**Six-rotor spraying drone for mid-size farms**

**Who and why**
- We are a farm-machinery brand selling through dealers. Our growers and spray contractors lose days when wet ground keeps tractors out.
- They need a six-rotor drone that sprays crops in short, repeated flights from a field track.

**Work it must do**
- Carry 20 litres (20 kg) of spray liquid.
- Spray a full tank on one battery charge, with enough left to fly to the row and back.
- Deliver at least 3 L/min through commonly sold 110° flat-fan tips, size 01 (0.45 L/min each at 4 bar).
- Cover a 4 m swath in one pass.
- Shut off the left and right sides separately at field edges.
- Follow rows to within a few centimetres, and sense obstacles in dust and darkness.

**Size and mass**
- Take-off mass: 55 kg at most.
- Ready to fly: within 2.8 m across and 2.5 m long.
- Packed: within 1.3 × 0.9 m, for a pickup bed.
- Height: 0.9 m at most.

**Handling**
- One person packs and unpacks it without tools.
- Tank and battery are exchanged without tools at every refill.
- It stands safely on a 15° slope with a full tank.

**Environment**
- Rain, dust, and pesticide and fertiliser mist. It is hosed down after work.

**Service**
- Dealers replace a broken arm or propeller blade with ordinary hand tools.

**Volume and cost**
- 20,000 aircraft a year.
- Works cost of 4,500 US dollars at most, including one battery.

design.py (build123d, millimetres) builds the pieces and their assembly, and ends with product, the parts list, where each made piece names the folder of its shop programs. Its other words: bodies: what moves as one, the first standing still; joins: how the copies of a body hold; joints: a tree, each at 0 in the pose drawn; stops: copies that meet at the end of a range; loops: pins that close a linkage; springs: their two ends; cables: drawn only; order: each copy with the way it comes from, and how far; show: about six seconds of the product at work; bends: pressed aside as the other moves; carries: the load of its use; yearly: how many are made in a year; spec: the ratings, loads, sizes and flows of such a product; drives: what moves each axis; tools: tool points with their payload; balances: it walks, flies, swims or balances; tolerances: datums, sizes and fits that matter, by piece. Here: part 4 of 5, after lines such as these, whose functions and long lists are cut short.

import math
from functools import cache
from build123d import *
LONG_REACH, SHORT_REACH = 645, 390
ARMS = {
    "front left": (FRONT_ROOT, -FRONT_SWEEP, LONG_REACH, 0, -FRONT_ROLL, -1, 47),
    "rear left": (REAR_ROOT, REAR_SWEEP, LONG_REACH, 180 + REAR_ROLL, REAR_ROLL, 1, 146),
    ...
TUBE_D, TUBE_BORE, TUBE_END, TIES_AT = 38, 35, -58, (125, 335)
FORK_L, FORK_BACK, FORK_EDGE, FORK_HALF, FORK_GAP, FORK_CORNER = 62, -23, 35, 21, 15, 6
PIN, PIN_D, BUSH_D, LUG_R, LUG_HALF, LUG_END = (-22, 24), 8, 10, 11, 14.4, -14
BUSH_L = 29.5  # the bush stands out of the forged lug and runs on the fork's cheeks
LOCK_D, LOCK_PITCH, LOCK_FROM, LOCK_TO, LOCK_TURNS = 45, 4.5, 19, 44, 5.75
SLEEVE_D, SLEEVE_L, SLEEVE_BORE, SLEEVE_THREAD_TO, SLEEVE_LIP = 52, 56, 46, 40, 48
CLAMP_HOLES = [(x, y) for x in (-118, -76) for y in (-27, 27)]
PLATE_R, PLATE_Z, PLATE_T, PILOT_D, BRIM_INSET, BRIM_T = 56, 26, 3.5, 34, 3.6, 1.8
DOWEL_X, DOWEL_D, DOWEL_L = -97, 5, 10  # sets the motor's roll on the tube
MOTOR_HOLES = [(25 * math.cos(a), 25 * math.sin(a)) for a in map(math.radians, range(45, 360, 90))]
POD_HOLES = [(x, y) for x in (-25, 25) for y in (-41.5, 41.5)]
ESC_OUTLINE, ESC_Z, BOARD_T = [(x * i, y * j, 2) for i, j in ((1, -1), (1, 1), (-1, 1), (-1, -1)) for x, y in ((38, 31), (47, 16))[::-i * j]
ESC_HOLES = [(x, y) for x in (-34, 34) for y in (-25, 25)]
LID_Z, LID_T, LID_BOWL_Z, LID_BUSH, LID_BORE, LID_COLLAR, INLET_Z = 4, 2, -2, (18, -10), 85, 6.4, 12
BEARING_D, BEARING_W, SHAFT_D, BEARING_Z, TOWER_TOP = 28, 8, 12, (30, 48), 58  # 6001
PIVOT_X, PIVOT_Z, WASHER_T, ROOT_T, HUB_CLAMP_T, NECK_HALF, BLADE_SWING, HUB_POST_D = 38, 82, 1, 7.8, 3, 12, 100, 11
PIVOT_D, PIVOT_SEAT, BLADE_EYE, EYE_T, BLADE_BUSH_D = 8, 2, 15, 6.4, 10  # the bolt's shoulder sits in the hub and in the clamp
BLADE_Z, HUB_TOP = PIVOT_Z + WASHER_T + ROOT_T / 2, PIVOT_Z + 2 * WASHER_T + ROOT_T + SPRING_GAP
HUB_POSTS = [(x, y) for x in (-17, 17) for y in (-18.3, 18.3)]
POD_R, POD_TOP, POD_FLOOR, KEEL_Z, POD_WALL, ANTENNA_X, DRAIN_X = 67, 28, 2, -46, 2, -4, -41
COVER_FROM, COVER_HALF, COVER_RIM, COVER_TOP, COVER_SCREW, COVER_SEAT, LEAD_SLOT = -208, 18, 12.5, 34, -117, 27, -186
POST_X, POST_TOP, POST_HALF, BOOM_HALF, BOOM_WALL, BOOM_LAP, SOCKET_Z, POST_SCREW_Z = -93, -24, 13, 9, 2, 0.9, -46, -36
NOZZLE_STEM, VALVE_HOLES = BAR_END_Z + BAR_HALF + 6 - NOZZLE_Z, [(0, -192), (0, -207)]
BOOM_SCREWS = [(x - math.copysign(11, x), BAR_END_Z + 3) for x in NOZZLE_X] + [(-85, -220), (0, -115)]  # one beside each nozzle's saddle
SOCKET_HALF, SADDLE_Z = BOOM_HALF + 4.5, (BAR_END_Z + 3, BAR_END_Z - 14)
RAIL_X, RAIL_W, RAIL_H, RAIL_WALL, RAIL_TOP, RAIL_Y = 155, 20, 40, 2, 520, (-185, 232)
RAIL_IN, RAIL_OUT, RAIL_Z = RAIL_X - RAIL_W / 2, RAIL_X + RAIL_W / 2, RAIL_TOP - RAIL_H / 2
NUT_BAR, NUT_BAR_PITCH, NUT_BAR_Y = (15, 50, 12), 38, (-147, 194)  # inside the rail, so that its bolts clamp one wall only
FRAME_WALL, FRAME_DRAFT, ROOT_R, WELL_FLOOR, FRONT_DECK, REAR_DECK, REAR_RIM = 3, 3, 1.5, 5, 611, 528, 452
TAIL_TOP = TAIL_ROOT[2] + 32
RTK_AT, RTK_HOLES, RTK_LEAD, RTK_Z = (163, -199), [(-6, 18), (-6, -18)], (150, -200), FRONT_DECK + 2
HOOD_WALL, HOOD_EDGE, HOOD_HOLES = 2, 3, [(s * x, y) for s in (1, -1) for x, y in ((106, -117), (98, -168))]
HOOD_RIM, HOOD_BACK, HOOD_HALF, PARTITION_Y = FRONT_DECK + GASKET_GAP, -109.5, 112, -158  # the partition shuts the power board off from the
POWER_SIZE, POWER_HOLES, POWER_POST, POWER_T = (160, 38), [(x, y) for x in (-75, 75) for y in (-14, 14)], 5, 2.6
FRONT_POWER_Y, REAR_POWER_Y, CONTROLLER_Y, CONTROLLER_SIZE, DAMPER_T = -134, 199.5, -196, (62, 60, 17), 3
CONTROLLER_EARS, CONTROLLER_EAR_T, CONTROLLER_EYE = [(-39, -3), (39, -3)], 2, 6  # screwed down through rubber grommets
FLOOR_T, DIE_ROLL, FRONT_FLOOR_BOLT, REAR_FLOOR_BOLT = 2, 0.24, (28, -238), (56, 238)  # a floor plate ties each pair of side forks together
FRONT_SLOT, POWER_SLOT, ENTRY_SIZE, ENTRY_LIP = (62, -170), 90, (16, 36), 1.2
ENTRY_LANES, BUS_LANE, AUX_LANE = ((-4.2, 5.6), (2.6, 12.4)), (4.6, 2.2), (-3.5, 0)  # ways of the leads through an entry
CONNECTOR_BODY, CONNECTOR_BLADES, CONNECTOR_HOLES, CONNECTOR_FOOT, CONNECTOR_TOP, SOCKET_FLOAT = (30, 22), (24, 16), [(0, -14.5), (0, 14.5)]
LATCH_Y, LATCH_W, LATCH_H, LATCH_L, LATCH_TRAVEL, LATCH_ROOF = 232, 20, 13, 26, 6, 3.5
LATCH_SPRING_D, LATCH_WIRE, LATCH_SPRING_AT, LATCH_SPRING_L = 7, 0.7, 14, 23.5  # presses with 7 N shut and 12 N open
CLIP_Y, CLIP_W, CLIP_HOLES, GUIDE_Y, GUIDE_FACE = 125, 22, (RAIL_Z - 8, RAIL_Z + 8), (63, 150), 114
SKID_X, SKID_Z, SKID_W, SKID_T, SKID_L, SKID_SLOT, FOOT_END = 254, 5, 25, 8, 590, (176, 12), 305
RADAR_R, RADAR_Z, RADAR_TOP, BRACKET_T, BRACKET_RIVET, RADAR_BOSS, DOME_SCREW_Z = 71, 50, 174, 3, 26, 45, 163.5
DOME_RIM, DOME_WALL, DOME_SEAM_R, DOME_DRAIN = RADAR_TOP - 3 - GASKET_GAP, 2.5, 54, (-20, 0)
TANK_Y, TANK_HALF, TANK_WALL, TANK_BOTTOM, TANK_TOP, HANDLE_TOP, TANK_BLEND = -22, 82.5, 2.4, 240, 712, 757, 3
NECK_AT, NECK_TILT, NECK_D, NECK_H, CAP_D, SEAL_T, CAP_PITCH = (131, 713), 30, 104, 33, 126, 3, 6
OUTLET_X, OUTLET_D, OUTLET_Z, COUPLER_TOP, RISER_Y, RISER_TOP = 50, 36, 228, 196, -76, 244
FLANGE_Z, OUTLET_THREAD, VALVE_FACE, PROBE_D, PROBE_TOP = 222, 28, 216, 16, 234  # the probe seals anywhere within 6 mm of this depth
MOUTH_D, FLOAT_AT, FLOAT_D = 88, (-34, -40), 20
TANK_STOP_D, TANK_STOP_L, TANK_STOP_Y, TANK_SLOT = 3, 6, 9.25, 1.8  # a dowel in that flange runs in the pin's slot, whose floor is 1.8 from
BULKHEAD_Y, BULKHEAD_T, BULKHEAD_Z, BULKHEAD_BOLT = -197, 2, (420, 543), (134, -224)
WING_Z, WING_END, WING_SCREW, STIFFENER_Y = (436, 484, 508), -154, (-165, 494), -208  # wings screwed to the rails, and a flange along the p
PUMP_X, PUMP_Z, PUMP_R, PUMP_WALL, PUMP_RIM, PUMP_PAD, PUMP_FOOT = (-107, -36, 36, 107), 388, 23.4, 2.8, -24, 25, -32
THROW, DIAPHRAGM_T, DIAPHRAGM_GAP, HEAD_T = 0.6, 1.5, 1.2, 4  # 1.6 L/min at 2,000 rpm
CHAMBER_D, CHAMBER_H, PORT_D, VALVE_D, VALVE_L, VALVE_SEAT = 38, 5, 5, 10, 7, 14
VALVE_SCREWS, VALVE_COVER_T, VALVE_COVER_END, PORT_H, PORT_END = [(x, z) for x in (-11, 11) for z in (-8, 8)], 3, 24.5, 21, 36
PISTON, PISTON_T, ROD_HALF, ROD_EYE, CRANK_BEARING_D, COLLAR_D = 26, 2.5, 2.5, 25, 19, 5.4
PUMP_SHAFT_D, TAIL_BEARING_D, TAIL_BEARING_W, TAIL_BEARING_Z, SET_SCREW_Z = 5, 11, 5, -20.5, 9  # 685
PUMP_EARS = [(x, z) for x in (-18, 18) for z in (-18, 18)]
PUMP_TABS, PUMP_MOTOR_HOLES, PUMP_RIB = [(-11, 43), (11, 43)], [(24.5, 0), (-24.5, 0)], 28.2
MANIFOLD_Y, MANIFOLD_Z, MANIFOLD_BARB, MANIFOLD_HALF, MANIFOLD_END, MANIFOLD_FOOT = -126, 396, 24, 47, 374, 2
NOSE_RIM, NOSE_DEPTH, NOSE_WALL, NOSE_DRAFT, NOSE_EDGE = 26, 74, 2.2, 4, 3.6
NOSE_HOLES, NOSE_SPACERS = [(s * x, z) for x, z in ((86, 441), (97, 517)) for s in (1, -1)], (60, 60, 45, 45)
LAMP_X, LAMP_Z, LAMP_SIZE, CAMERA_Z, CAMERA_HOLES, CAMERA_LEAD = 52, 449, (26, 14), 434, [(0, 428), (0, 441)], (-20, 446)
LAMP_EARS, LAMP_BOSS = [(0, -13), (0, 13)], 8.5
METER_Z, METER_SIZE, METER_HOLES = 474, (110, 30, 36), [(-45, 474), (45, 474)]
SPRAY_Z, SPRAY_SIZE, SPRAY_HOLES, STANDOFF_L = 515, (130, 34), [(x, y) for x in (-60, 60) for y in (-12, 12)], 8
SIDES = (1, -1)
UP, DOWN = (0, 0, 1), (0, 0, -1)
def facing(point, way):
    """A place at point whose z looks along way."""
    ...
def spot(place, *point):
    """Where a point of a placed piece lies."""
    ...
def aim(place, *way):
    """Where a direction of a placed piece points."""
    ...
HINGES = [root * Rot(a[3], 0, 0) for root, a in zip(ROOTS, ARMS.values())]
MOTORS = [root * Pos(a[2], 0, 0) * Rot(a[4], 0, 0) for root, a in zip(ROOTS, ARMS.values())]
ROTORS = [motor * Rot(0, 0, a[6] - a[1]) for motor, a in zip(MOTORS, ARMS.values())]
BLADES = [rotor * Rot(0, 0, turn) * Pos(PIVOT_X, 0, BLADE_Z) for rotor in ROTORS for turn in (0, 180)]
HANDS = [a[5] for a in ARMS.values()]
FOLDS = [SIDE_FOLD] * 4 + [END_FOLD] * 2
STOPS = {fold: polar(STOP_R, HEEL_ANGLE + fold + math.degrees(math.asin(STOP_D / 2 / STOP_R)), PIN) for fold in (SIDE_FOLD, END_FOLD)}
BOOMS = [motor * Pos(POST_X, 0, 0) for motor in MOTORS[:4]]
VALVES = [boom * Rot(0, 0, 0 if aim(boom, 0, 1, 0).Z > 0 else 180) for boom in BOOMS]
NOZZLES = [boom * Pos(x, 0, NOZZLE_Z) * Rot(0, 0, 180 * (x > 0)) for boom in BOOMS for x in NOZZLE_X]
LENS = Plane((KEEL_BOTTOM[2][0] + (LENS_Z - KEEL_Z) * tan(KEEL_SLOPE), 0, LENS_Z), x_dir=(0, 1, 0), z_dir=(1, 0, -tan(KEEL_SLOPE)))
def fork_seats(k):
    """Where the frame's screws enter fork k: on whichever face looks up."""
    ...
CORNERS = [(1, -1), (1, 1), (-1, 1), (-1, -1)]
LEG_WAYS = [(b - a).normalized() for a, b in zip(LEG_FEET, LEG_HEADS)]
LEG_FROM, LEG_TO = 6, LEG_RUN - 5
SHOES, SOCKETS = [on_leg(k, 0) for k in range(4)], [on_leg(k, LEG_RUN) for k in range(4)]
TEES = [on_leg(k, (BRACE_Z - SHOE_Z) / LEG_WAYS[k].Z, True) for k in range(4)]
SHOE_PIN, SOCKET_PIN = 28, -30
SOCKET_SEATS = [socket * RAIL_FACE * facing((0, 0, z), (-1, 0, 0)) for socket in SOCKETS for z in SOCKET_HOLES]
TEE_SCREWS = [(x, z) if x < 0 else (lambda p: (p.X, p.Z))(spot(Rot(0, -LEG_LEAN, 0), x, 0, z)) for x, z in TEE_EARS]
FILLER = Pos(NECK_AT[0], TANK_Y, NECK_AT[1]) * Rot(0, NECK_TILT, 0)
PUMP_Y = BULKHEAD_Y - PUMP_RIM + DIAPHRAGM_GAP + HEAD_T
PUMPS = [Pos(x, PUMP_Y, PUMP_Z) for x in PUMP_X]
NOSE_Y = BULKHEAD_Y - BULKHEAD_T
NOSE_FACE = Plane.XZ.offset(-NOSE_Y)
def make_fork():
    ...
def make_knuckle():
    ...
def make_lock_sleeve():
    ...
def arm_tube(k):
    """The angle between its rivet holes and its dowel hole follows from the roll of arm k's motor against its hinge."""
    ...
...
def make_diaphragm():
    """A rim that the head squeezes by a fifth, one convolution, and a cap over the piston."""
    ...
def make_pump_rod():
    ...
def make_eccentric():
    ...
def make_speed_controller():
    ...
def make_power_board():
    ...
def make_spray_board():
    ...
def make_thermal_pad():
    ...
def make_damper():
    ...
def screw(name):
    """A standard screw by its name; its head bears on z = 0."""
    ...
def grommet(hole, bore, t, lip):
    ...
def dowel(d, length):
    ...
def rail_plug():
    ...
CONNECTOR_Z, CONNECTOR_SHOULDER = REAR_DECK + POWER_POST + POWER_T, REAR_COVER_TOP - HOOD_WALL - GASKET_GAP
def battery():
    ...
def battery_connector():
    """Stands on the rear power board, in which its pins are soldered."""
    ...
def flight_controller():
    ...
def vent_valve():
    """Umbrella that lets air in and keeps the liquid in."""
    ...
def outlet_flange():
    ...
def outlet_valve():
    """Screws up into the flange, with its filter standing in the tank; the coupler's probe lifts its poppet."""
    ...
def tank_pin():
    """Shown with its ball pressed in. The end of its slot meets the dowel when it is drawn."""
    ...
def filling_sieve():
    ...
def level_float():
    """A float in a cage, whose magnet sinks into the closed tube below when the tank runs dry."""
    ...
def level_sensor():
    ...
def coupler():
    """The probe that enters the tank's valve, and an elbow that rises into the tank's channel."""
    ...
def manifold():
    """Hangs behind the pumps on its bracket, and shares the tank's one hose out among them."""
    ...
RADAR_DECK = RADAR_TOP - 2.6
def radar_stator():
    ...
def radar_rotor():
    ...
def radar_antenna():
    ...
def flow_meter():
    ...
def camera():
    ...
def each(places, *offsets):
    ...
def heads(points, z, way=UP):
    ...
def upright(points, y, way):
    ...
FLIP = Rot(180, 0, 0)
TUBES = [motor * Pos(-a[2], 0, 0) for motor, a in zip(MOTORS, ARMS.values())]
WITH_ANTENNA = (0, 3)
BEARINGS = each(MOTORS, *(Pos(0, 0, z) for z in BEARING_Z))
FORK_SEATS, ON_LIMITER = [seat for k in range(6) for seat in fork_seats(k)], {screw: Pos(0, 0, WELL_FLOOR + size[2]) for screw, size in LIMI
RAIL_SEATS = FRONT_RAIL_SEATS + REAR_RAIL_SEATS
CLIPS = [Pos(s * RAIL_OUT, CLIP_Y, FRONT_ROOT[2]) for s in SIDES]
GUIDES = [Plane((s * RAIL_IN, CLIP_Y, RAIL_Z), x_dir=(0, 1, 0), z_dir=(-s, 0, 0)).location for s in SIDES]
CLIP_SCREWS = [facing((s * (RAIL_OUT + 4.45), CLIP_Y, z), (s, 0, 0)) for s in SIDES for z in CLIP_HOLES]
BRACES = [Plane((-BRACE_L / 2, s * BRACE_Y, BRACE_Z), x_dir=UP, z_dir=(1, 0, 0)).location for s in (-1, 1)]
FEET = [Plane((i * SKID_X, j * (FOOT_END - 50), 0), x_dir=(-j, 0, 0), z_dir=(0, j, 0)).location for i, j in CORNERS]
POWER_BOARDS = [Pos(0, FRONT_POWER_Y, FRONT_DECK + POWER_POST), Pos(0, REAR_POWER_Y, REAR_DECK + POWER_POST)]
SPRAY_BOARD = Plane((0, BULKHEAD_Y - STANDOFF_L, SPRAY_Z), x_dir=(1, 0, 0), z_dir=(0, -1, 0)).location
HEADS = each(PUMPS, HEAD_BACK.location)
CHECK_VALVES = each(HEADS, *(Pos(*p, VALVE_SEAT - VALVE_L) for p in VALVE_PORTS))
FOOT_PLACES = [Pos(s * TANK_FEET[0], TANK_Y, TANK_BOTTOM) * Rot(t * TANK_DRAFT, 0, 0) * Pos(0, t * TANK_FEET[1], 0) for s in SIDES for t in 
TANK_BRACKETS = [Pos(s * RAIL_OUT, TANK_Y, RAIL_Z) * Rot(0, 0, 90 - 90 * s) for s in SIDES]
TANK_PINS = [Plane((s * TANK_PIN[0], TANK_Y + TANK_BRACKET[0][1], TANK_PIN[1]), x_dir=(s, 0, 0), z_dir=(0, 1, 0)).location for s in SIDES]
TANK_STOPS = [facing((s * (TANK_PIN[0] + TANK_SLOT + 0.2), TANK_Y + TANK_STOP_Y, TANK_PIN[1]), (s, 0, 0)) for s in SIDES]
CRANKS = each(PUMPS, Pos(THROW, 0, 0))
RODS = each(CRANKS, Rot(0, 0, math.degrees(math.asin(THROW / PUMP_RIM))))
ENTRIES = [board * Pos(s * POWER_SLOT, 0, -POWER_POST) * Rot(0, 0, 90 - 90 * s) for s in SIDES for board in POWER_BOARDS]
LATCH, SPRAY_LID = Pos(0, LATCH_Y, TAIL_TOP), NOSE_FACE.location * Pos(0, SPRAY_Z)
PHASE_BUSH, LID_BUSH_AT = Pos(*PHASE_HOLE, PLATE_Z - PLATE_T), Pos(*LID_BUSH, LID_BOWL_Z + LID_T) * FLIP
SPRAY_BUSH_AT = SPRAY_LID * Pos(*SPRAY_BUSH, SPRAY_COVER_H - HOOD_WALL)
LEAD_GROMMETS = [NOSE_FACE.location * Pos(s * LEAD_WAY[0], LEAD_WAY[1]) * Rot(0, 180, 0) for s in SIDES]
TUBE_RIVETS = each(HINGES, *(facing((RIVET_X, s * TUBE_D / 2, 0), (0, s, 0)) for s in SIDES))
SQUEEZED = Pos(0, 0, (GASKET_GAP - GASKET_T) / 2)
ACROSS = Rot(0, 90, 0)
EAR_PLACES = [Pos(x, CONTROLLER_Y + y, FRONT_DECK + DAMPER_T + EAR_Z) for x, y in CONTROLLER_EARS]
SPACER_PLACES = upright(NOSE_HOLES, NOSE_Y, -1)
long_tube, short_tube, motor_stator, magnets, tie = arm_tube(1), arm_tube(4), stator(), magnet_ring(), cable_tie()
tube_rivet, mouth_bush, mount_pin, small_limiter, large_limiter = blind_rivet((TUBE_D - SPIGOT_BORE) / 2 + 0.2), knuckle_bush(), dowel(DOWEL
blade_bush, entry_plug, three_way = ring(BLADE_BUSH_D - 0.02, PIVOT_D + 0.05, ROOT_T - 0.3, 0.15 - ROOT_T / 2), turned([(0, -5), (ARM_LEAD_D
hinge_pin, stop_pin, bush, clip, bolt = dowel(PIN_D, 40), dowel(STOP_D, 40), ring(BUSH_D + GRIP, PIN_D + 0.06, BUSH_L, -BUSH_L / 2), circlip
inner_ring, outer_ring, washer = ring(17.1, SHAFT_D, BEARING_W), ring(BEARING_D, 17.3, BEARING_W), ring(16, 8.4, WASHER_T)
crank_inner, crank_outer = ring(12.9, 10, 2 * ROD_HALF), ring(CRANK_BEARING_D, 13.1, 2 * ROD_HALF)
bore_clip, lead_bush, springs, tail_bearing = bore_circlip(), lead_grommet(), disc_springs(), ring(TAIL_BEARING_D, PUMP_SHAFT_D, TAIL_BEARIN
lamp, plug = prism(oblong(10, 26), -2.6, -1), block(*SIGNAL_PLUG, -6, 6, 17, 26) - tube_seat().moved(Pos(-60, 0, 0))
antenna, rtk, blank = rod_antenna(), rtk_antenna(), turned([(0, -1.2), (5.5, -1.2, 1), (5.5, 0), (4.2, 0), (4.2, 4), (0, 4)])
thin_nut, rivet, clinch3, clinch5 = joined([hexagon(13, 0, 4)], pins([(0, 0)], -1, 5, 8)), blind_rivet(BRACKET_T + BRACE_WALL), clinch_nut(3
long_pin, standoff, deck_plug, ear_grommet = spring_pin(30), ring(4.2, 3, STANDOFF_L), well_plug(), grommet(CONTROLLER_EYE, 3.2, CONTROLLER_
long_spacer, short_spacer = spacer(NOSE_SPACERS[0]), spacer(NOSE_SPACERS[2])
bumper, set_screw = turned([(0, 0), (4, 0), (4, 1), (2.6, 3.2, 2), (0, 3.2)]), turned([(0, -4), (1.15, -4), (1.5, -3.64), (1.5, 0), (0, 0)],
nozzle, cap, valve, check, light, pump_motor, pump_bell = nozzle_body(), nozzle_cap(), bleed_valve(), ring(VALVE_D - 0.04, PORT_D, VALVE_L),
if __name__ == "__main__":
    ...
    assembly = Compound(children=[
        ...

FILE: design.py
        *[Pos(s * RAIL_X, y, RAIL_TOP - RAIL_WALL - NUT_BAR[2]) * make_nut_bar() for s in SIDES for y in NUT_BAR_Y],  # Nut bar
        *[Pos(s * RAIL_X, y, RAIL_TOP) * screw("ISO7380 M4x10") for s in SIDES for y in NUT_BAR_Y],  # Nut bar screw
        *[at * small_limiter for at in FORK_SEATS + FLOOR_SEATS + BULKHEAD_SEATS],  # Limiter
        Pos(0, 0, FRONT_FLOOR - FLOOR_T) * make_front_floor(),  # Front floor-1
        Location() * make_rear_floor(),  # Rear floor-1
        *[at * Pos(0, 0, -2 * FORK_HALF - FLOOR_T) * FLIP * screw("ISO7380 M5x8") for k in range(4) for at in fork_seats(k)],  # Floor screw
        *[at * ON_LIMITER[5] * screw("ISO7380 M5x12") for at in FLOOR_SEATS],  # Floor bolt
        *[at * Pos(0, 0, -FLOOR_T) * FLIP * clinch5 for at in FLOOR_SEATS],  # Floor nut
        CLIPS[0] * make_clip_left(),  # Clip left-1
        CLIPS[1] * make_clip_right(),  # Clip right-1
        *[at * make_battery_guide() for at in GUIDES],  # Battery guide
        *[at * screw("TAPPING 4.2x19") for at in CLIP_SCREWS],  # Clip screw
        *[at * Pos(*BUMPER_AT) * bumper for at in (CLIPS[0], CLIPS[1] * Rot(0, 0, 180))],  # Clip bumper
        *[Pos(s * RAIL_X, RAIL_Y[0], RAIL_Z) * Rot(90, 0, 0) * rail_plug() for s in SIDES],  # Rail plug
        SOCKETS[0] * make_front_socket_left(),  # Front socket left-1
        SOCKETS[3] * make_front_socket_right(),  # Front socket right-1
        *[at * make_rear_socket() for at in SOCKETS[1:3]],  # Rear socket
        *[at * Pos(0, 0, RAIL_WALL) * screw("ISO7380 M5x10") for at in SOCKET_SEATS],  # Socket screw
        *[at * Pos(0, 0, LEG_FROM) * make_leg() for at in SHOES],  # Leg
        *[at * make_shoe_a() for at in SHOES[::2]],  # Shoe A
        *[at * make_shoe_b() for at in SHOES[1::2]],  # Shoe B
        *[at * ACROSS * long_pin for at in each(SOCKETS, Pos(0, 0, SOCKET_PIN)) + each(SHOES, Pos(0, 0, SHOE_PIN))],  # Leg pin
        *[Pos(s * SKID_X, 0, SKID_Z) * make_skid() for s in SIDES],  # Skid
        *[Pos(s * SKID_X, 0, 0) * at * screw("ISO10642 M5x16") for s in SIDES for at in heads(SKID_HOLES, SKID_Z, DOWN)],  # Skid screw
        *[at * make_foot() for at in FEET],  # Foot
        *[at * make_tee_body() for at in TEES],  # Tee body
        *[at * make_tee_cap() for at in TEES],  # Tee cap
        *[at * screw("TAPPING 3.5x16") for at in each(TEES, *upright(TEE_SCREWS, -8, -1))],  # Tee screw
        *[at * make_brace() for at in BRACES],  # Brace
        *[at * make_fork() for at in HINGES],  # Fork
        *[at * ON_LIMITER[5] * screw("ISO7380 M5x12") for at in FORK_SEATS],  # Fork screw
        *[at * Pos(*PIN, -20) * hinge_pin for at in HINGES],  # Hinge pin
        *[at * Pos(*STOPS[fold], -20) * stop_pin for at, fold in zip(HINGES, FOLDS)],  # Stop pin
        *[at * make_knuckle() for at in HINGES],  # Knuckle
        *[at * Pos(*PIN) * bush for at in HINGES],  # Hinge bush
        *[at * Pos(LUG_END - 3.2, 0, 0) * ACROSS * mouth_bush for at in HINGES],  # Knuckle bush
        *[at * make_lock_sleeve() for at in HINGES],  # Lock sleeve
        TUBES[0] * arm_tube(0),  # Long tube left-1
        *[at * long_tube for at in TUBES[1:3]],  # Long tube
        TUBES[3] * arm_tube(3),  # Long tube right-1
        *[at * short_tube for at in TUBES[4:]],  # Short tube
        *[at * tube_rivet for at in TUBE_RIVETS],  # Tube rivet
        *[at * Pos(x, 0, 0) * tie for at in TUBES[:4] for x in TIES_AT],  # Hose tie
        *[at * make_motor_mount() for at in MOTORS],  # Motor mount
        *[at * Pos(DOWEL_X, 0, PLATE_Z - DOWEL_L) * mount_pin for at in MOTORS],  # Mount pin
        *[at * make_boom_clamp() for at in MOTORS[:4]],  # Boom clamp
        *[at * make_mount_clamp() for at in MOTORS[4:]],  # Mount clamp
        *[at * screw("ISO4762 M4x12") for at in each(MOTORS, *heads(CLAMP_HOLES, -6.5, DOWN))],  # Clamp screw
        *[at * make_motor_base() for at in MOTORS],  # Motor base
        *[at * screw("ISO10642 M4x12") for at in each(MOTORS, *heads(MOTOR_HOLES, PLATE_Z - PLATE_T, DOWN))],  # Motor screw
        *[at * motor_stator for at in MOTORS],  # Stator
        *[at * outer_ring for at in BEARINGS],  # Bearing outer ring
        *[at * inner_ring for at in BEARINGS],  # Bearing inner ring
        *[at * Pos(0, 0, BEARING_Z[0] + BEARING_W) * make_bearing_spacer() for at in MOTORS],  # Bearing spacer
        *[at * Pos(0, 0, BEARING_Z[0] + BEARING_W) * make_inner_spacer() for at in MOTORS],  # Inner spacer
        *[at * Pos(0, 0, BEARING_Z[0] - 1.2) * bore_clip for at in MOTORS],  # Bore circlip
        *[at * lead_bush for at in (*each(MOTORS, PHASE_BUSH, LID_BUSH_AT), SPRAY_BUSH_AT)],  # Lead grommet
        *[at * make_bell() for at in ROTORS],  # Bell
        *[at * magnets for at in ROTORS],  # Magnet ring
        *[at * make_motor_shaft() for at in ROTORS],  # Motor shaft
        *[at * Pos(0, 0, BEARING_Z[0] - 1) * clip for at in ROTORS],  # Circlip
        *[at * make_hub() for at in ROTORS],  # Hub
        *[at * Pos(0, 0, HUB_TOP) * make_hub_clamp() for at in ROTORS],  # Hub clamp
        *[at * screw("ISO7380 M4x35") for at in each(ROTORS, *heads(HUB_POSTS, HUB_TOP + HUB_CLAMP_T))],  # Hub screw
        *[at * Pos(0, 0, PIVOT_Z - PIVOT_SEAT - BLADE_Z) * bolt for at in BLADES],  # Pivot bolt
        *[at * blade_bush for at in BLADES],  # Blade bush
        *[at * washer for at in each(BLADES, Pos(0, 0, PIVOT_Z - BLADE_Z), Pos(0, 0, ROOT_T / 2))],  # Blade washer
        *[at * Pos(0, 0, ROOT_T / 2 + WASHER_T) * springs for at in BLADES],  # Blade spring
        *[at * make_blade_right() for k, at in enumerate(BLADES) if HANDS[k // 2] > 0],  # Blade right
        *[at * make_blade_left() for k, at in enumerate(BLADES) if HANDS[k // 2] < 0],  # Blade left
        *[at * Pos(0, 0, ESC_Z - 0.25) * make_thermal_pad() for at in MOTORS],  # Thermal pad
        *[at * Pos(0, 0, ESC_Z) * FLIP * make_speed_controller() for at in MOTORS],  # Speed controller
        *[at * screw("ISO7380 M3x6") for at in each(MOTORS, *heads(ESC_HOLES, ESC_Z - BOARD_T, DOWN))],  # Controller screw
        *[at * Plane.YZ.offset(TUBE_END + 0.7).location * make_inlet_seal() for at in MOTORS],  # Inlet seal
        *[at * Pos(0, 0, LID_Z + LID_T) * SQUEEZED * make_controller_gasket() for at in MOTORS],  # Controller gasket
        *[at * make_controller_lid() for at in MOTORS],  # Controller lid
        *[at * make_pod() for at in MOTORS],  # Pod
        *[at * screw("ISO7380 M4x16") for at in each(MOTORS, *heads(POD_HOLES, POD_FLOOR, DOWN))],  # Pod screw
        *[at * LENS.location * make_lens() for at in MOTORS],  # Lens
        *[at * LENS.location * lamp for at in MOTORS],  # Arm lamp
        *[MOTORS[k] * Pos(ANTENNA_X, 0, KEEL_Z) * antenna for k in WITH_ANTENNA],  # Rod antenna
        *[MOTORS[k] * Pos(ANTENNA_X, 0, KEEL_Z + POD_WALL) * thin_nut for k in WITH_ANTENNA],  # Antenna nut
        *[MOTORS[k] * Pos(ANTENNA_X, 0, KEEL_Z) * blank for k in range(6) if k not in WITH_ANTENNA],  # Pod plug
        *[at * plug for at in MOTORS],  # Signal plug
        *[at * make_lead_cover() for at in MOTORS],  # Lead cover
        *[at * Pos(COVER_SCREW, 0, COVER_SEAT + 2.2) * screw("ISO7380 M4x8") for at in MOTORS],  # Lead cover screw
        *[at * make_boom_half_right() for at in BOOMS],  # Boom half right
        *[at * make_boom_half_left() for at in BOOMS],  # Boom half left
        *[at * screw("TAPPING 2.9x16") for at in each(BOOMS, *upright(BOOM_SCREWS, -BOOM_HALF, -1))],  # Boom screw
        *[at * screw("ISO7380 M4x30") for at in each(BOOMS, *upright([(0, POST_SCREW_Z)], SOCKET_HALF - 0.45, 1))],  # Post screw
        *[at * nozzle for at in NOZZLES],  # Nozzle body
        *[at * cap for at in NOZZLES],  # Nozzle cap
        *[at * valve for at in VALVES],  # Bleed valve

        *[at * screw("ISO7380 M3x25") for at in each(VALVES, *upright(VALVE_HOLES, -BOOM_HALF, -1))],  # Valve screw
        *[at * make_power_board() for at in POWER_BOARDS],  # Power board
        *[at * screw("TAPPING 2.9x9.5") for at in each(POWER_BOARDS, *heads(POWER_HOLES, POWER_T))],  # Board screw
        *[at * make_cable_entry() for at in ENTRIES[:2]],  # Cable entry
        *[at * make_trunk_entry() for at in ENTRIES[2:]],  # Trunk entry
        *[at * Pos(*AUX_LANE, ENTRY_LIP) * entry_plug for at in ENTRIES[1::2]],  # Entry plug
        Pos(0, 0, FRONT_DECK) * SQUEEZED * make_hood_gasket(),  # Hood gasket-1
        Pos(0, CONTROLLER_Y, FRONT_DECK) * make_damper(),  # Damper-1
        Pos(0, CONTROLLER_Y, FRONT_DECK + DAMPER_T) * flight_controller(),  # Flight controller-1
        *[at * ear_grommet for at in EAR_PLACES],  # Avionics grommet
        *[at * Pos(0, 0, CONTROLLER_EAR_T + 1.5) * screw("TAPPING 2.9x13") for at in EAR_PLACES],  # Avionics screw
        Location() * make_hood(),  # Hood-1
        *[at * screw("TAPPING 2.9x9.5") for at in heads(HOOD_HOLES, HOOD_RIM + 2)],  # Hood screw
        *[at * rtk for at in RTK_PLACES],  # RTK antenna
        *[at * screw("TAPPING 2.9x9.5") for at in heads(RTK_SCREWS, RTK_Z + 2)],  # RTK screw
        Pos(0, REAR_POWER_Y, REAR_DECK) * SQUEEZED * make_rear_gasket(),  # Rear gasket-1
        Location() * make_rear_cover(),  # Rear cover-1
        *[at * screw("TAPPING 2.9x9.5") for at in heads(REAR_COVER_HOLES, REAR_COVER_RIM + 2)],  # Rear cover screw
        Pos(0, REAR_POWER_Y, CONNECTOR_Z) * battery_connector(),  # Battery connector-1
        *[Pos(x, REAR_POWER_Y + y, CONNECTOR_Z + CONNECTOR_FOOT) * screw("TAPPING 2.9x13") for x, y in CONNECTOR_HOLES],  # Connector screw
        Pos(0, REAR_POWER_Y, CONNECTOR_SHOULDER) * SQUEEZED * make_connector_gasket(),  # Connector gasket-1
        LATCH * make_latch_housing(),  # Latch housing-1
        LATCH * make_latch_bolt(),  # Latch bolt-1
        LATCH * facing((0, LATCH_SPRING_AT, LATCH_H / 2), (0, 1, 0)) * make_latch_spring(),  # Latch spring-1
        *[at * screw("TAPPING 4.2x16") for at in heads(LATCH_SCREWS, TAIL_TOP + 4)],  # Latch screw
        Location() * battery(),  # Battery-1
        Location() * make_tank(),  # Tank-1
        *[at * make_tank_foot() for at in FOOT_PLACES],  # Tank foot
        *[at * make_tank_bracket() for at in TANK_BRACKETS],  # Tank bracket
        *[facing((s * (RAIL_OUT - RAIL_WALL), TANK_Y, z), (-s, 0, 0)) * screw("ISO7380 M5x8") for s in SIDES for z in CLIP_HOLES],  # Tank bracket screw
        *[at * tank_pin() for at in TANK_PINS],  # Tank pin
        *[at * dowel(TANK_STOP_D, TANK_STOP_L) for at in TANK_STOPS],  # Tank pin stop
        FILLER * Pos(0, 0, NECK_H) * filling_sieve(),  # Filling sieve-1
        Pos(*FLOAT_AT, 0) * level_float(),  # Level float-1
        FILLER * make_tank_cap(),  # Tank cap-1
        FILLER * Pos(0, 0, NECK_H - SEAL_SQUEEZE / 2) * make_cap_seal(),  # Cap seal-1
        FILLER * Pos(0, 0, CAP_CROWN) * vent_valve(),  # Vent valve-1
        Pos(OUTLET_X, TANK_Y, 0) * outlet_flange(),  # Outlet flange-1
        Pos(OUTLET_X, TANK_Y, FLANGE_Z - (DIAPHRAGM_GAP + DIAPHRAGM_T) / 2) * ring(40, OUTLET_THREAD, DIAPHRAGM_T),  # Outlet gasket-1
        Pos(OUTLET_X, TANK_Y, 0) * outlet_valve(),  # Outlet valve-1
        Pos(0, 0, BRACKET_Z) * make_radar_bracket(),  # Radar bracket-1
        *[Pos(x, y, BRACKET_Z) * FLIP * rivet for x, y, d in BRACKET_HOLES[:4]],  # Bracket rivet
        Location() * make_radar_base(),  # Radar base-1
        *[Pos(0, s * RADAR_BOSS, BRACKET_Z + BRACKET_T) * screw("ISO7380 M5x12") for s in SIDES],  # Radar screw
        Pos(*RADAR_LEAD, RADAR_DECK + 0.15) * grommet(9.4, 3.5, RADAR_TOP - RADAR_DECK - 0.3, 0.55),  # Radar grommet-1
        Location() * radar_stator(),  # Radar motor-1
        Location() * radar_rotor(),  # Radar rotor-1
        Location() * radar_antenna(),  # Radar antenna-1
        *[at * screw("ISO7380 M3x8") for at in heads(RADAR_MOTOR_HOLES, RADAR_TOP)],  # Radar motor screw
        *[at * screw("ISO7380 M3x8") for at in heads(RADAR_MOTOR_HOLES, RADAR_DECK - 33, DOWN)],  # Radar antenna screw
        Pos(0, 0, DOME_RIM) * SQUEEZED * make_dome_gasket(),  # Dome gasket-1
        Location() * make_radar_dome(),  # Radar dome-1
        *[at * screw("ISO7380 M3x6") for at in DOME_SCREWS],  # Dome screw
        Location() * coupler(),  # Tank coupler-1
        *[at * screw("ISO7380 M3x6") for at in heads(COUPLER_HOLES, RADAR_DECK, DOWN)],  # Coupler screw
        Location() * level_sensor(),  # Level sensor-1
        *[at * screw("ISO7380 M3x6") for at in heads(SENSOR_HOLES, RADAR_DECK, DOWN)],  # Sensor screw
        Location() * make_bulkhead(),  # Bulkhead-1
        *[at * ON_LIMITER[5] * screw("ISO7380 M5x12") for at in BULKHEAD_SEATS],  # Bulkhead screw
        *[at * Pos(0, 0, -BULKHEAD_T) * FLIP * clinch5 for at in BULKHEAD_SEATS],  # Bulkhead nut
        *[facing((s * (RAIL_IN - BULKHEAD_T), *WING_SCREW), (-s, 0, 0)) * clinch5 for s in SIDES],  # Stay nut
        *[facing((s * (RAIL_IN + RAIL_WALL), *WING_SCREW), (s, 0, 0)) * screw("ISO7380 M5x8") for s in SIDES],  # Stay screw
        *[at * clinch3 for at in upright(NOSE_HOLES, BULKHEAD_Y, 1)],  # Nose nut
        *[at * three_way for at in LEAD_GROMMETS],  # Grommet
        upright([CAMERA_LEAD], NOSE_Y, 1)[0] * grommet(8, 2.5, BULKHEAD_T, 1.5),  # Camera grommet-1
        *[SPRAY_BOARD * Pos(*p, -STANDOFF_L) * standoff for p in SPRAY_HOLES],  # Standoff
        SPRAY_BOARD * make_spray_board(),  # Spray board-1
        *[SPRAY_BOARD * at * screw("ISO7380 M3x6") for at in heads(SPRAY_HOLES, BOARD_T)],  # Spray board screw
        SPRAY_LID * SQUEEZED * make_spray_gasket(),  # Spray gasket-1
        SPRAY_LID * make_spray_cover(),  # Spray cover-1
        *[at * screw("TAPPING 2.9x9.5") for at in upright(SPRAY_COVER_SCREWS, BULKHEAD_Y, 1)],  # Spray cover screw
        Location() * flow_meter(),  # Flow meter-1
        Location() * camera(),  # Camera-1
        Location() * manifold(),  # Suction manifold-1
        *[at * screw("ISO7380 M3x8") for at in upright(METER_HOLES, BULKHEAD_Y, 1) + upright(CAMERA_HOLES, BULKHEAD_Y + MANIFOLD_FOOT, 1)],  # Nose unit screw
        Location() * make_nose_cover(),  # Nose cover-1
        *[at * long_spacer for at in SPACER_PLACES[:2]],  # Long spacer
        *[at * short_spacer for at in SPACER_PLACES[2:]],  # Short spacer
        *[at * Pos(0, 0, seat + NOSE_WALL) * screw("ISO7380 M3x8") for at, seat in zip(SPACER_PLACES, NOSE_SPACERS)],  # Nose screw
        *[NOSE_FACE.location * Pos(s * LAMP_X, LAMP_Z, NOSE_DEPTH - NOSE_WALL) * light for s in SIDES],  # Spotlight
        *[at * screw("TAPPING 2.9x9.5") for at in upright(LAMP_SCREWS, NOSE_Y - NOSE_DEPTH + NOSE_WALL + LAMP_BOSS + 2, 1)],  # Spotlight screw
        *[at * make_pump_housing() for at in PUMPS],  # Pump housing
        *[at * make_pump_head() for at in PUMPS],  # Pump head
        *[at * PUMP_FRONT.location * make_diaphragm() for at in PUMPS],  # Diaphragm
        *[at * make_pump_rod() for at in RODS],  # Pump rod
        *[at * screw("TAPPING 2.9x13") for at in each(PUMPS, *upright(PUMP_EARS, PUMP_RIM - DIAPHRAGM_GAP - HEAD_T, -1))],  # Head screw
        *[at * check for at in CHECK_VALVES[::3]],  # Delivery valve
        *[at * check for at in CHECK_VALVES[1::3]],  # Relief valve
        *[at * check for at in CHECK_VALVES[2::3]],  # Suction valve
        *[at * Pos(0, 0, VALVE_SEAT + (DIAPHRAGM_GAP - DIAPHRAGM_T) / 2) * make_valve_gasket() for at in HEADS],  # Valve gasket
        *[at * make_valve_cover() for at in HEADS],  # Valve cover
        *[at * screw("TAPPING 2.9x9.5") for at in each(HEADS, *heads(VALVE_SCREWS, VALVE_COVER_Z + VALVE_COVER_T))],  # Valve cover screw
        *[at * pump_motor for at in PUMPS],  # Pump motor
        *[at * pump_bell for at in PUMPS],  # Pump rotor
        *[at * make_eccentric() for at in CRANKS],  # Eccentric
        *[at * facing((PUMP_SHAFT_D / 2 + 3.99, 0, SET_SCREW_Z), (1, 0, 0)) * set_screw for at in PUMPS],  # Set screw
        *[at * Pos(0, 0, TAIL_BEARING_Z) * tail_bearing for at in PUMPS],  # Tail bearing
        *[at * Pos(0, 0, -ROD_HALF) * crank_inner for at in CRANKS],  # Crank inner ring
        *[at * Pos(0, 0, -ROD_HALF) * crank_outer for at in CRANKS],  # Crank outer ring
        *[at * screw("TAPPING 2.9x9.5") for at in each(PUMPS, *heads(PUMP_MOTOR_HOLES, PUMP_PAD + 2))],  # Pump motor screw
        *[at * screw("TAPPING 2.9x9.5") for at in each(PUMPS, *upright(PUMP_TABS, NOSE_Y - PUMP_Y, -1))],  # Pump screw
    ])


def xyz(v):
    return [round(c, 4) for c in v]


def copies(name, k=0, n=1):
    """The k-th set of n copies of a piece."""
    return [f"{name}-{k * n + i + 1}" for i in range(n)]


def one(name, k=0):
    return f"{name}-{k + 1}"


def made(name, material, finish, **more):
    return {name: {"folder": name.lower().replace(" ", "_"), "material": material, "finish": finish, **more}}


def bought(name, what, finish, material, grams, **more):
    return {name: {"bought": what, "finish": finish, "material": material, "grams": grams, **more}}


def thread(male, d, pitch, a, b):
    return {"male": male, "d": d, "pitch": pitch, "from": xyz(a), "to": xyz(b)}


def tapped(places, depth):
    return [thread(False, 3, 0.5, at.position, spot(at, 0, 0, -depth)) for at in places]


NYLON, CASTING, ALLOY, SHEET, SHAFT_STEEL = "PA6-GF30", "aluminium A380", "aluminium 6061-T6", "aluminium 5052-H32", "stainless steel 304"
DARK, GREY, PAINT, ANODISED, ORANGE = "#2b2c2e plastic", "#414347 plastic", "#2b2c2e paint", "#232426 anodised", "#f4581c plastic"
# Every machine screw goes in with thread-locking compound, which also seals the tapped holes of the shut cases; it is not drawn
STANDARD = {
    "ISO4762 M6x20": ["Rail bolt"], "ISO7380 M5x8": ["Floor screw", "Stay screw", "Tank bracket screw"], "TAPPING 4.2x19": ["Clip screw"], "ISO10642 M5x16": ["Skid screw"], "TAPPING 3.5x16": ["Tee screw"],
    "ISO7380 M5x10": ["Socket screw"], "ISO2338 8x40": ["Hinge pin"], "ISO2338 5x40": ["Stop pin"], "ISO2338 5x10": ["Mount pin"], "ISO4762 M4x12": ["Clamp screw"], "ISO10642 M4x12": ["Motor screw"],
    "BEARING 6001": ["Bearing outer ring", "Bearing inner ring"], "BEARING 6800": ["Crank outer ring", "Crank inner ring"], "BEARING 685": ["Tail bearing"], "ISO4026 M3x4": ["Set screw"],
    "ISO7380 M4x35": ["Hub screw"], "ISO7380 M4x30": ["Post screw"], "ISO7380 M4x16": ["Pod screw"], "ISO7380 M4x10": ["Nut bar screw"], "ISO4035 M8": ["Antenna nut"],
    "ISO7380 M3x6": ["Controller screw", "Dome screw", "Coupler screw", "Sensor screw", "Spray board screw"], "ISO7380 M4x8": ["Lead cover screw"], "ISO7380 M3x25": ["Valve screw"],
    "TAPPING 2.9x9.5": ["Board screw", "Hood screw", "RTK screw", "Rear cover screw", "Spray cover screw", "Valve cover screw", "Pump motor screw", "Pump screw", "Spotlight screw"],
    "TAPPING 2.9x13": ["Head screw", "Connector screw", "Avionics screw"], "TAPPING 2.9x16": ["Boom screw"], "TAPPING 4.2x16": ["Latch screw"],
    "ISO7380 M5x12": ["Fork screw", "Floor bolt", "Bulkhead screw", "Radar screw"], "ISO7380 M3x8": ["Radar motor screw", "Radar antenna screw", "Nose unit screw", "Nose screw"],
    "CLINCH M5": ["Bulkhead nut", "Floor nut", "Stay nut"], "CLINCH M3": ["Nose nut"], "STANDOFF M3x8": ["Standoff"],
}
BLACKENED = ("Fork screw", "Floor bolt", "Bulkhead screw", "Head screw", "Valve cover screw", "Pump screw")
LONG_TUBE = f"roll-wrapped carbon tube 38 x 35 x {LONG_REACH + TUBE_END - LOCK_TO}, drilled"
MOTOR_KIT = "frameless brushless outrunner motor 100 x 15, 36 slots, 42 poles, 75 KV, 52 V 2400 W"
PUMP_MOTOR, RADAR_MOTOR = "sealed brushless outrunner motor 3330 with its driver (100 V parts), 52 V 40 W, shaft 5", "brushless scanner motor with inductive power link and converter (100 V parts), 52 V 5 W"
PIECES = {
    **made("Front frame", NYLON, GREY), **made("Rear frame", NYLON, GREY), **made("Rail left", ALLOY, ANODISED), **made("Rail right", ALLOY, ANODISED),
    **made("Front floor", SHEET, ANODISED), **made("Rear floor", SHEET, ANODISED), **made("Nut bar", ALLOY, "aluminium"), **made("Hood", "PC-ABS", GREY), **made("Rear cover", "PC-ABS V0", GREY),
    **made("Clip left", "PA6", DARK), **made("Clip right", "PA6", DARK), **made("Battery guide", NYLON, DARK),
    **made("Front socket left", CASTING, PAINT), **made("Front socket right", CASTING, PAINT), **made("Rear socket", CASTING, PAINT),
    **made("Leg", ALLOY, ANODISED), **made("Shoe A", CASTING, PAINT), **made("Shoe B", CASTING, PAINT), **made("Skid", ALLOY, ANODISED),
    **made("Foot", "rubber EPDM", "black rubber"), **made("Tee body", NYLON, DARK), **made("Tee cap", NYLON, DARK), **made("Brace", ALLOY, ANODISED),
    **made("Fork", ALLOY, ANODISED), **made("Knuckle", ALLOY, "#f4581c anodised", threads=[thread(True, LOCK_D, LOCK_PITCH, (LOCK_FROM, 0, 0), (LOCK_TO, 0, 0))]),
    **made("Lock sleeve", ALLOY, ANODISED, threads=[thread(False, LOCK_D, LOCK_PITCH, (LOCK_FROM + 1, 0, 0), (SLEEVE_THREAD_TO, 0, 0))]),
    **made("Motor mount", CASTING, PAINT), **made("Boom clamp", CASTING, PAINT), **made("Mount clamp", CASTING, PAINT), **made("Motor base", CASTING, PAINT), **made("Bell", CASTING, PAINT),
    **made("Motor shaft", SHAFT_STEEL, "stainless steel"), **made("Bearing spacer", ALLOY, "aluminium"), **made("Hub", CASTING, PAINT), **made("Hub clamp", SHEET, ANODISED),
    **made("Blade right", NYLON, GREY), **made("Blade left", NYLON, GREY),
    **made("Thermal pad", "silicone", "grey rubber"), **made("Speed controller", "FR4", "green plastic"), **made("Power board", "FR4", "green plastic"), **made("Spray board", "FR4", "green plastic"),
    **made("Pod", "PC-ABS", DARK), **made("Lens", "PC", "#d4d6d8 plastic"), **made("Lead cover", "PC-ABS", DARK), **made("Boom half right", NYLON, DARK), **made("Boom half left", NYLON, DARK),
    **made("Damper", "foam", "black rubber"), **made("Cap seal", "foam", "black rubber", flexible=True),  # the seal is closed-cell EPDM foam
    **made("Tank bracket", ALLOY, ANODISED), **made("Tank", "HDPE", "#eeeef2 plastic"), **made("Tank cap", "PP", "#4a4846 plastic"),
    **made("Radar bracket", SHEET, ANODISED), **made("Radar base", CASTING, PAINT), **made("Radar dome", "ASA", DARK), **made("Bulkhead", SHEET, ANODISED), **made("Nose cover", "ASA", ORANGE),
    **made("Pump housing", "PP-GF30", DARK), **made("Pump head", "PP-GF30", DARK), **made("Diaphragm", "rubber FKM", "black rubber", flexible=True), **made("Pump rod", CASTING, "aluminium"),
    **made("Eccentric", "brass C360", "brass"), **made("Valve cover", "PP-GF30", DARK), **made("Valve gasket", "rubber FKM", "black rubber"), **made("Inner spacer", ALLOY, "aluminium"),
    **made("Latch housing", NYLON, DARK), **made("Latch bolt", ALLOY, ANODISED), **made("Latch spring", SHAFT_STEEL, "stainless steel"), **made("Tank foot", "HDPE", "#77736f plastic"),
    **made("Wedge plug", "rubber EPDM", GREY), **made("Controller lid", "PC-ABS V0", DARK), **made("Spray cover", "PC-ABS V0", DARK),
    **{key: value for name in ("Inlet seal", "Cable entry", "Trunk entry") for key, value in made(name, "rubber EPDM", "black rubber").items()},
    **{key: value for name in ("Controller", "Hood", "Rear", "Connector", "Spray", "Dome") for key, value in made(f"{name} gasket", "foam", "black rubber", flexible=True).items()},
    **{name: {"bought": size, **({"finish": "blackened steel"} if name in BLACKENED else {})} for size, names in STANDARD.items() for name in names},
    **bought("Long tube", LONG_TUBE, PAINT, "carbon fibre", 145),
    **bought("Long tube left", f"{LONG_TUBE} for a motor rolled left", PAINT, "carbon fibre", 145), **bought("Long tube right", f"{LONG_TUBE} for a motor rolled right", PAINT, "carbon fibre", 145),
    **bought("Tube rivet", "blind rivet 4 x 10, dome, stainless, grip 4.5 to 6.5", "stainless steel", "stainless steel", 1.6, set=True),
    **bought("Knuckle bush", "open nylon cable bushing 24 x 20 x 11 with a rounded mouth", "black plastic", "PA6", 1.6),
    **bought("Limiter", "flanged compression limiter for M5, 8 x 5, knurled, stainless, blackened", "blackened steel", "stainless steel", 1.8),
    **bought("Rail limiter", "flanged compression limiter for M6, 9 x 5, knurled, stainless", "stainless steel", "stainless steel", 2.6),
    **bought("Blade bush", "plain bronze bush 8 x 10 x 7.5", "bronze", "phosphor bronze", 1.8), **bought("Entry plug", "blanking pin for a 4.5 mm cable entry", "black plastic", "PA6", 0.1),
    **bought("Short tube", f"roll-wrapped carbon tube 38 x 35 x {SHORT_REACH + TUBE_END - LOCK_TO}, drilled", PAINT, "carbon fibre", 77),
    **bought("Clip bumper", "self-adhesive rubber bumper 8 x 3.2", "black rubber", "rubber", 0.2), **bought("Rail plug", "ribbed end plug for a 40 x 20 x 2 tube", "black plastic", "LDPE", 5.2),
    **bought("Grommet", "sealing grommet for a 16 mm hole in 2 mm sheet, three leads to 4.5 mm", "black rubber", "rubber EPDM", 1.2, flexible=True), **bought("Hinge bush", f"plain bronze bush {PIN_D} x {BUSH_D} x {BUSH_L}", "bronze", "phosphor bronze", 7),
    **bought("Leg pin", "slotted spring pin ISO 8752 4 x 30, stainless", "stainless steel", "stainless steel", 2),
    **bought("Camera grommet", "sealing grommet for an 8 mm hole and a 2.5 mm lead", "black rubber", "rubber EPDM", 0.4, flexible=True),
    **bought("Bracket rivet", "blind rivet 4 x 8, dome, aluminium, grip 3 to 5", "aluminium", "aluminium", 0.7, set=True), **bought("Hose tie", "cable tie 4.8 x 200, nylon, 220 N", "black plastic", "PA6", 1, flexible=True),
    **bought("Stator", MOTOR_KIT, "copper", "electrical steel and copper", 330), **bought("Magnet ring", MOTOR_KIT, "blackened steel", "steel and NdFeB", 150),
    **bought("Circlip", "shaft circlip DIN 471 12 x 1, groove 11.5 x 1.1", "blackened steel", "spring steel", 0.5, flexible=True),
    **bought("Bore circlip", "bore circlip DIN 472 28 x 1.2, groove 29.4 x 1.3", "blackened steel", "spring steel", 1.8, flexible=True),
    **bought("Lead grommet", "sealing bush for a 13 mm hole, three membrane entries for leads to 3.5 mm", "black rubber", "rubber EPDM", 1.1, flexible=True),
    **bought("Pivot bolt", "shoulder screw 8 x 16, M6, ISO 7379, 12.9, with locking patch", "blackened steel", "alloy steel 12.9", 13.5, threads=[thread(True, 6, 1, (0, 0, -2.6), (0, 0, -11))]),
    **bought("Blade spring", "pair of stainless disc springs 16 x 8.2 x 0.4, back to back, free height 1.8, 154 N", "stainless steel", "stainless spring steel 301", 0.9, flexible=True),
    **bought("Blade washer", "acetal thrust washer 8.4 x 16 x 1", "white plastic", "acetal (POM)", 0.2),
    **{key: value for name, length in (("Long spacer", NOSE_SPACERS[0]), ("Short spacer", NOSE_SPACERS[2]))
       for key, value in bought(name, f"hexagon spacer M3 x {length}, male and female, aluminium", ANODISED, "aluminium", round(0.07 * length, 1),
                                threads=[thread(True, 3, 0.5, (0, 0, 0), (0, 0, -6)), *tapped([Pos(0, 0, length)], 8)]).items()},
    **bought("Deck plug", "flush push-in plug for a 17 mm screw well", GREY, "LDPE", 0.4), **bought("Avionics grommet", "damping grommet for a 6 mm hole and a 3 mm screw", "black rubber", "silicone", 0.3, flexible=True),
    **bought("Suction manifold", "barbed hose manifold, one 10 mm inlet and four 7 mm outlets, with bracket", DARK, "PP", 12),
    **bought("Arm lamp", "LED strip module, 12 V 1 W", "white plastic", "FR4", 2), **bought("Pod plug", "rubber blanking plug 8 mm", "black rubber", "rubber EPDM", 0.5),
    **bought("Rod antenna", "rod antenna 2.4 and 5.8 GHz, M8 stud", DARK, "ABS", 14, threads=[thread(True, 8, 1.25, (0, 0, 0), (0, 0, 8))]),
    **bought("Signal plug", "sealed keyed inline plug and socket, 6 poles, in an adhesive saddle", "black plastic", "PA6", 5),
    **bought("Nozzle body", "nylon spray nozzle body with strainer and hose elbow", DARK, "PA6", 14, threads=[thread(True, 20, 1.5, (0, 0, -7), (0, 0, -18))]),
    **bought("Nozzle cap", "nozzle cap with gasket and flat fan tip 110-01, 0.45 L/min", ORANGE, "acetal (POM)", 8, threads=[thread(False, 20, 1.5, (0, 0, -7), (0, 0, -18))]),
    **bought("Bleed valve", "solenoid bleed valve with tee, 12 V 3 W", DARK, "PP", 65, threads=tapped(upright(VALVE_HOLES, BOOM_HALF, -1), 9)),
    **bought("Flight controller", "sealed flight controller with IMU, barometer, RTK receiver and radio, 12 to 100 V 15 W", "black paint", "aluminium", 160),
    **bought("RTK antenna", "dual-band GNSS helix antenna, 5 V", GREY, "ASA", 60), **bought("Battery connector", "sealed keyed blade connector with solder pins, 100 V 300 A", "black plastic", "PBT and copper", 60),
    **bought("Battery", "lithium battery pack 14S 51.8 V 18 Ah 17 C, metal case, with BMS protection, thermistor, fuse, power switch and keyed floating socket", "#55585c paint", "aluminium", 6400),
    **bought("Outlet valve", "screw-in self-closing tank outlet valve with filter, M28 x 1.5", DARK, "PP", 22, threads=[thread(True, OUTLET_THREAD, 1.5, (0, 0, FLANGE_Z - DIAPHRAGM_GAP), (0, 0, OUTLET_Z + 1))]),
    **bought("Outlet flange", "spin-weld tank fitting M28 x 1.5", DARK, "HDPE", 7, threads=[thread(False, OUTLET_THREAD, 1.5, (0, 0, FLANGE_Z), (0, 0, OUTLET_Z))]),
    **bought("Outlet gasket", "flat gasket 28 x 40 x 1.5", "black rubber", "rubber FKM", 1.8), **bought("Filling sieve", "filling sieve 88 x 55, 0.5 mm mesh", "white plastic", "PP", 18),
    **bought("Tank pin", "quick-release detent pin 6 mm with a sprung ball, grip 25, solid stainless shank with a milled slot", "stainless steel", "stainless steel", 21),
    **bought("Tank pin stop", "dowel pin ISO 2338 3 x 6, stainless", "stainless steel", "stainless steel", 0.3),
    **bought("Level float", "magnet float in a spin-weld cage for a 20 mm hole", "#77736f plastic", "HDPE", 14),
    **bought("Level sensor", "sealed Hall proximity sensor on a stalk, 12 V", "black plastic", "PBT", 9, threads=tapped(heads(SENSOR_HOLES, RADAR_TOP, DOWN), 4.5)),
    **bought("Vent valve", "umbrella valve 15 mm for a 3 mm hole, opens at 10 mbar", "black rubber", "rubber FKM", 0.3, flexible=True),
    **bought("Tank coupler", "plug-in coupler with O-rings, probe floating 3 mm each way, and hose elbow", DARK, "PP", 36, threads=tapped(heads(COUPLER_HOLES, RADAR_TOP, DOWN), 4.5)),
    **bought("Radar grommet", "sealing grommet for a 9 mm hole and a 3.5 mm lead", "black rubber", "rubber EPDM", 0.5, flexible=True),
    **bought("Radar motor", RADAR_MOTOR, "black paint", "aluminium", 90, threads=tapped(heads(RADAR_MOTOR_HOLES, RADAR_DECK), 7)),
    **bought("Radar rotor", RADAR_MOTOR, "aluminium", "aluminium", 60, threads=tapped(heads(RADAR_MOTOR_HOLES, RADAR_DECK - 30, DOWN), 6)),
    **bought("Radar antenna", "24 GHz radar antenna module, 13 W", "green plastic", "FR4", 130),
    **bought("Flow meter", "four-channel electromagnetic flow meter, 12 V 2 W", DARK, "PP", 220, threads=tapped(upright(METER_HOLES, NOSE_Y, 1), 8)),
    **bought("Camera", "sealed pilot camera, 98 degrees, 5 V 2 W", "black plastic", "PC", 55, threads=tapped(upright(CAMERA_HOLES, NOSE_Y, 1), 8)),
    **bought("Spotlight", "sealed LED spotlight, 12 V 3 W", "black plastic", "aluminium", 18),
    **bought("Suction valve", "check valve cartridge 10 x 7, FKM, fitted to open into the chamber", DARK, "PP", 0.6),
    **bought("Relief valve", "relief valve cartridge 10 x 7, FKM, opens out of the chamber at 5 bar", DARK, "PP", 0.9),
    **bought("Delivery valve", "check valve cartridge 10 x 7, FKM, fitted to open out of the chamber", DARK, "PP", 0.6),
    **bought("Pump motor", PUMP_MOTOR, "black paint", "steel and copper", 85), **bought("Pump rotor", PUMP_MOTOR, "black paint", "steel and NdFeB", 45),
}

BODIES, JOINS, JOINTS, END_STOPS, DRIVES, LOOPS, BENDS, ORDER = {"frame": []}, [], [], [], [], [], [], []
TOP, BELOW, FORE, AFT = UP, DOWN, (0, -1, 0), (0, 1, 0)


def put(what, way=None, travel=40):
    return {"put": what if isinstance(what, list) else [what], **({"from": xyz(way), "travel": travel} if way is not None else {})}


def group(name, *steps):
    return {"group": name, "steps": list(steps)}


def joint(name, kind, on, moves, place, axis=UP, **more):
    JOINTS.append({"name": name, "type": kind, "on": on, "moves": moves, "at": xyz(place.position), "axis": xyz(aim(place, *axis)), **more})


def blade(k, side):
    return one("Blade right" if HANDS[k] > 0 else "Blade left", 2 * HANDS[:k].count(HANDS[k]) + side)

def parked(k):
    """Propeller turned and folded along its arm, sleeve screwed back."""
    name, row = list(ARMS.items())[k]
    turn = (90 + {1: -20, 2: 20}.get(k, 0) - row[6] + row[1] + 180) % 360 - 180
    return {f"{name} rotor": turn, f"{name} blade 1": 90, f"{name} blade 2": -90, f"{name} lock": 360 * LOCK_TURNS}


def folded(*arms):
    return {f"{list(ARMS)[k]} fold": FOLDS[k] for k in arms}


# Frame and landing gear
RAILS = ["Rail left-1", "Rail right-1"]
SMALL_SEATS = FORK_SEATS + FLOOR_SEATS + BULKHEAD_SEATS
for k, rail in enumerate(RAILS):
    ORDER += [group(f"rail {k + 1}", put(rail), put(one("Nut bar", 2 * k), FORE, 80), put(one("Nut bar", 2 * k + 1), AFT, 80), put(copies("Nut bar screw", k, 2), TOP))]
for k, member in enumerate(("Front frame-1", "Rear frame-1")):
    limiters = [(one("Limiter", n), seat) for n, seat in enumerate(SMALL_SEATS) if (seat.position.Y > 0) == k] + list(zip(copies("Rail limiter", k, 4), RAIL_SEATS[4 * k:]))
    ways = {}
    for n, seat in limiters:
        ways.setdefault(tuple(xyz(aim(seat, *UP))), []).append(n)
    JOINS += [[n, member, "press"] for n, seat in limiters]
    ORDER += [group(("front member", "rear member")[k], put(member), *(put(names, way, 110) if way[2] == 1 else {"put": names, "path": [xyz(Vector(way) * WELL_FLOOR), [0, 0, 90]]} for way, names in ways.items()))]
ORDER += [put("@front member"), put("@rail 1", BELOW, 60), put("@rail 2", BELOW, 60), put(copies("Rail bolt", 0, 4), TOP, 150), put("@rear member", TOP, 90), put(copies("Rail bolt", 1, 4), TOP, 50)]
SOCKET_COPIES, CLIP_COPIES = ["Front socket left-1", "Rear socket-1", "Rear socket-2", "Front socket right-1"], ["Clip left-1", "Clip right-1"]
for k, s in enumerate(SIDES):
    ORDER += [put(SOCKET_COPIES[2 * k:2 * k + 2], BELOW, 60), put(copies("Socket screw", k, 4), (-s, 0, 0)), put(one("Tank bracket", k), (s, 0, 0)), put(copies("Tank bracket screw", k, 2), (-s, 0, 0)), put(one("Battery guide", k), (-s, 0, 0)),
              put(CLIP_COPIES[k], (s, 0, 0)), put(copies("Clip screw", k, 2), (s, 0, 0), 50), put(one("Clip bumper", k), (s, 0, 0), 15), put(one("Rail plug", k), FORE, 20)]
    JOINS += [[one("Clip bumper", k), CLIP_COPIES[k], "glue"], [one("Rail plug", k), RAILS[k], "press"]]
for k, way in enumerate(LEG_WAYS):
    leg, shoe, out = one("Leg", k), one("Shoe B" if k % 2 else "Shoe A", k // 2), aim(SHOES[k], 1, 0, 0)
    ORDER += [put(leg, -way, 60), put(shoe, -way, 50), put([one("Leg pin", k), one("Leg pin", k + 4)], out)]
    JOINS += [[leg, SOCKET_COPIES[k], "glue"], [leg, shoe, "glue"], [one("Leg pin", k), SOCKET_COPIES[k], "press"], [one("Leg pin", k + 4), shoe, "press"], [one("Foot", k), one("Skid", k // 2), "press"]]
    JOINS += [[one(half, k), held, "clamp"] for half in ("Tee body", "Tee cap") for held in (leg, one("Brace", CORNERS[k][1] > 0))]
ORDER += [put(copies("Skid", 0, 2), BELOW), put(copies("Skid screw", 0, 8), BELOW), put(["Foot-1", "Foot-4"], FORE, 60), put(["Foot-2", "Foot-3"], AFT, 60)]
for k, (a, b) in enumerate(((0, 3), (1, 2))):
    way = aim(TEES[a], 0, 1, 0)
    ORDER += [put(one("Tee body", a), way), put(one("Brace", k), -way), put(one("Tee body", b), -way), put(one("Tee cap", a), -way), put(one("Tee cap", b), way),
              put(copies("Tee screw", a, 3), -way), put(copies("Tee screw", b, 3), way)]

# Arms
TUBE_COPIES = ["Long tube left-1", "Long tube-1", "Long tube-2", "Long tube right-1", "Short tube-1", "Short tube-2"]
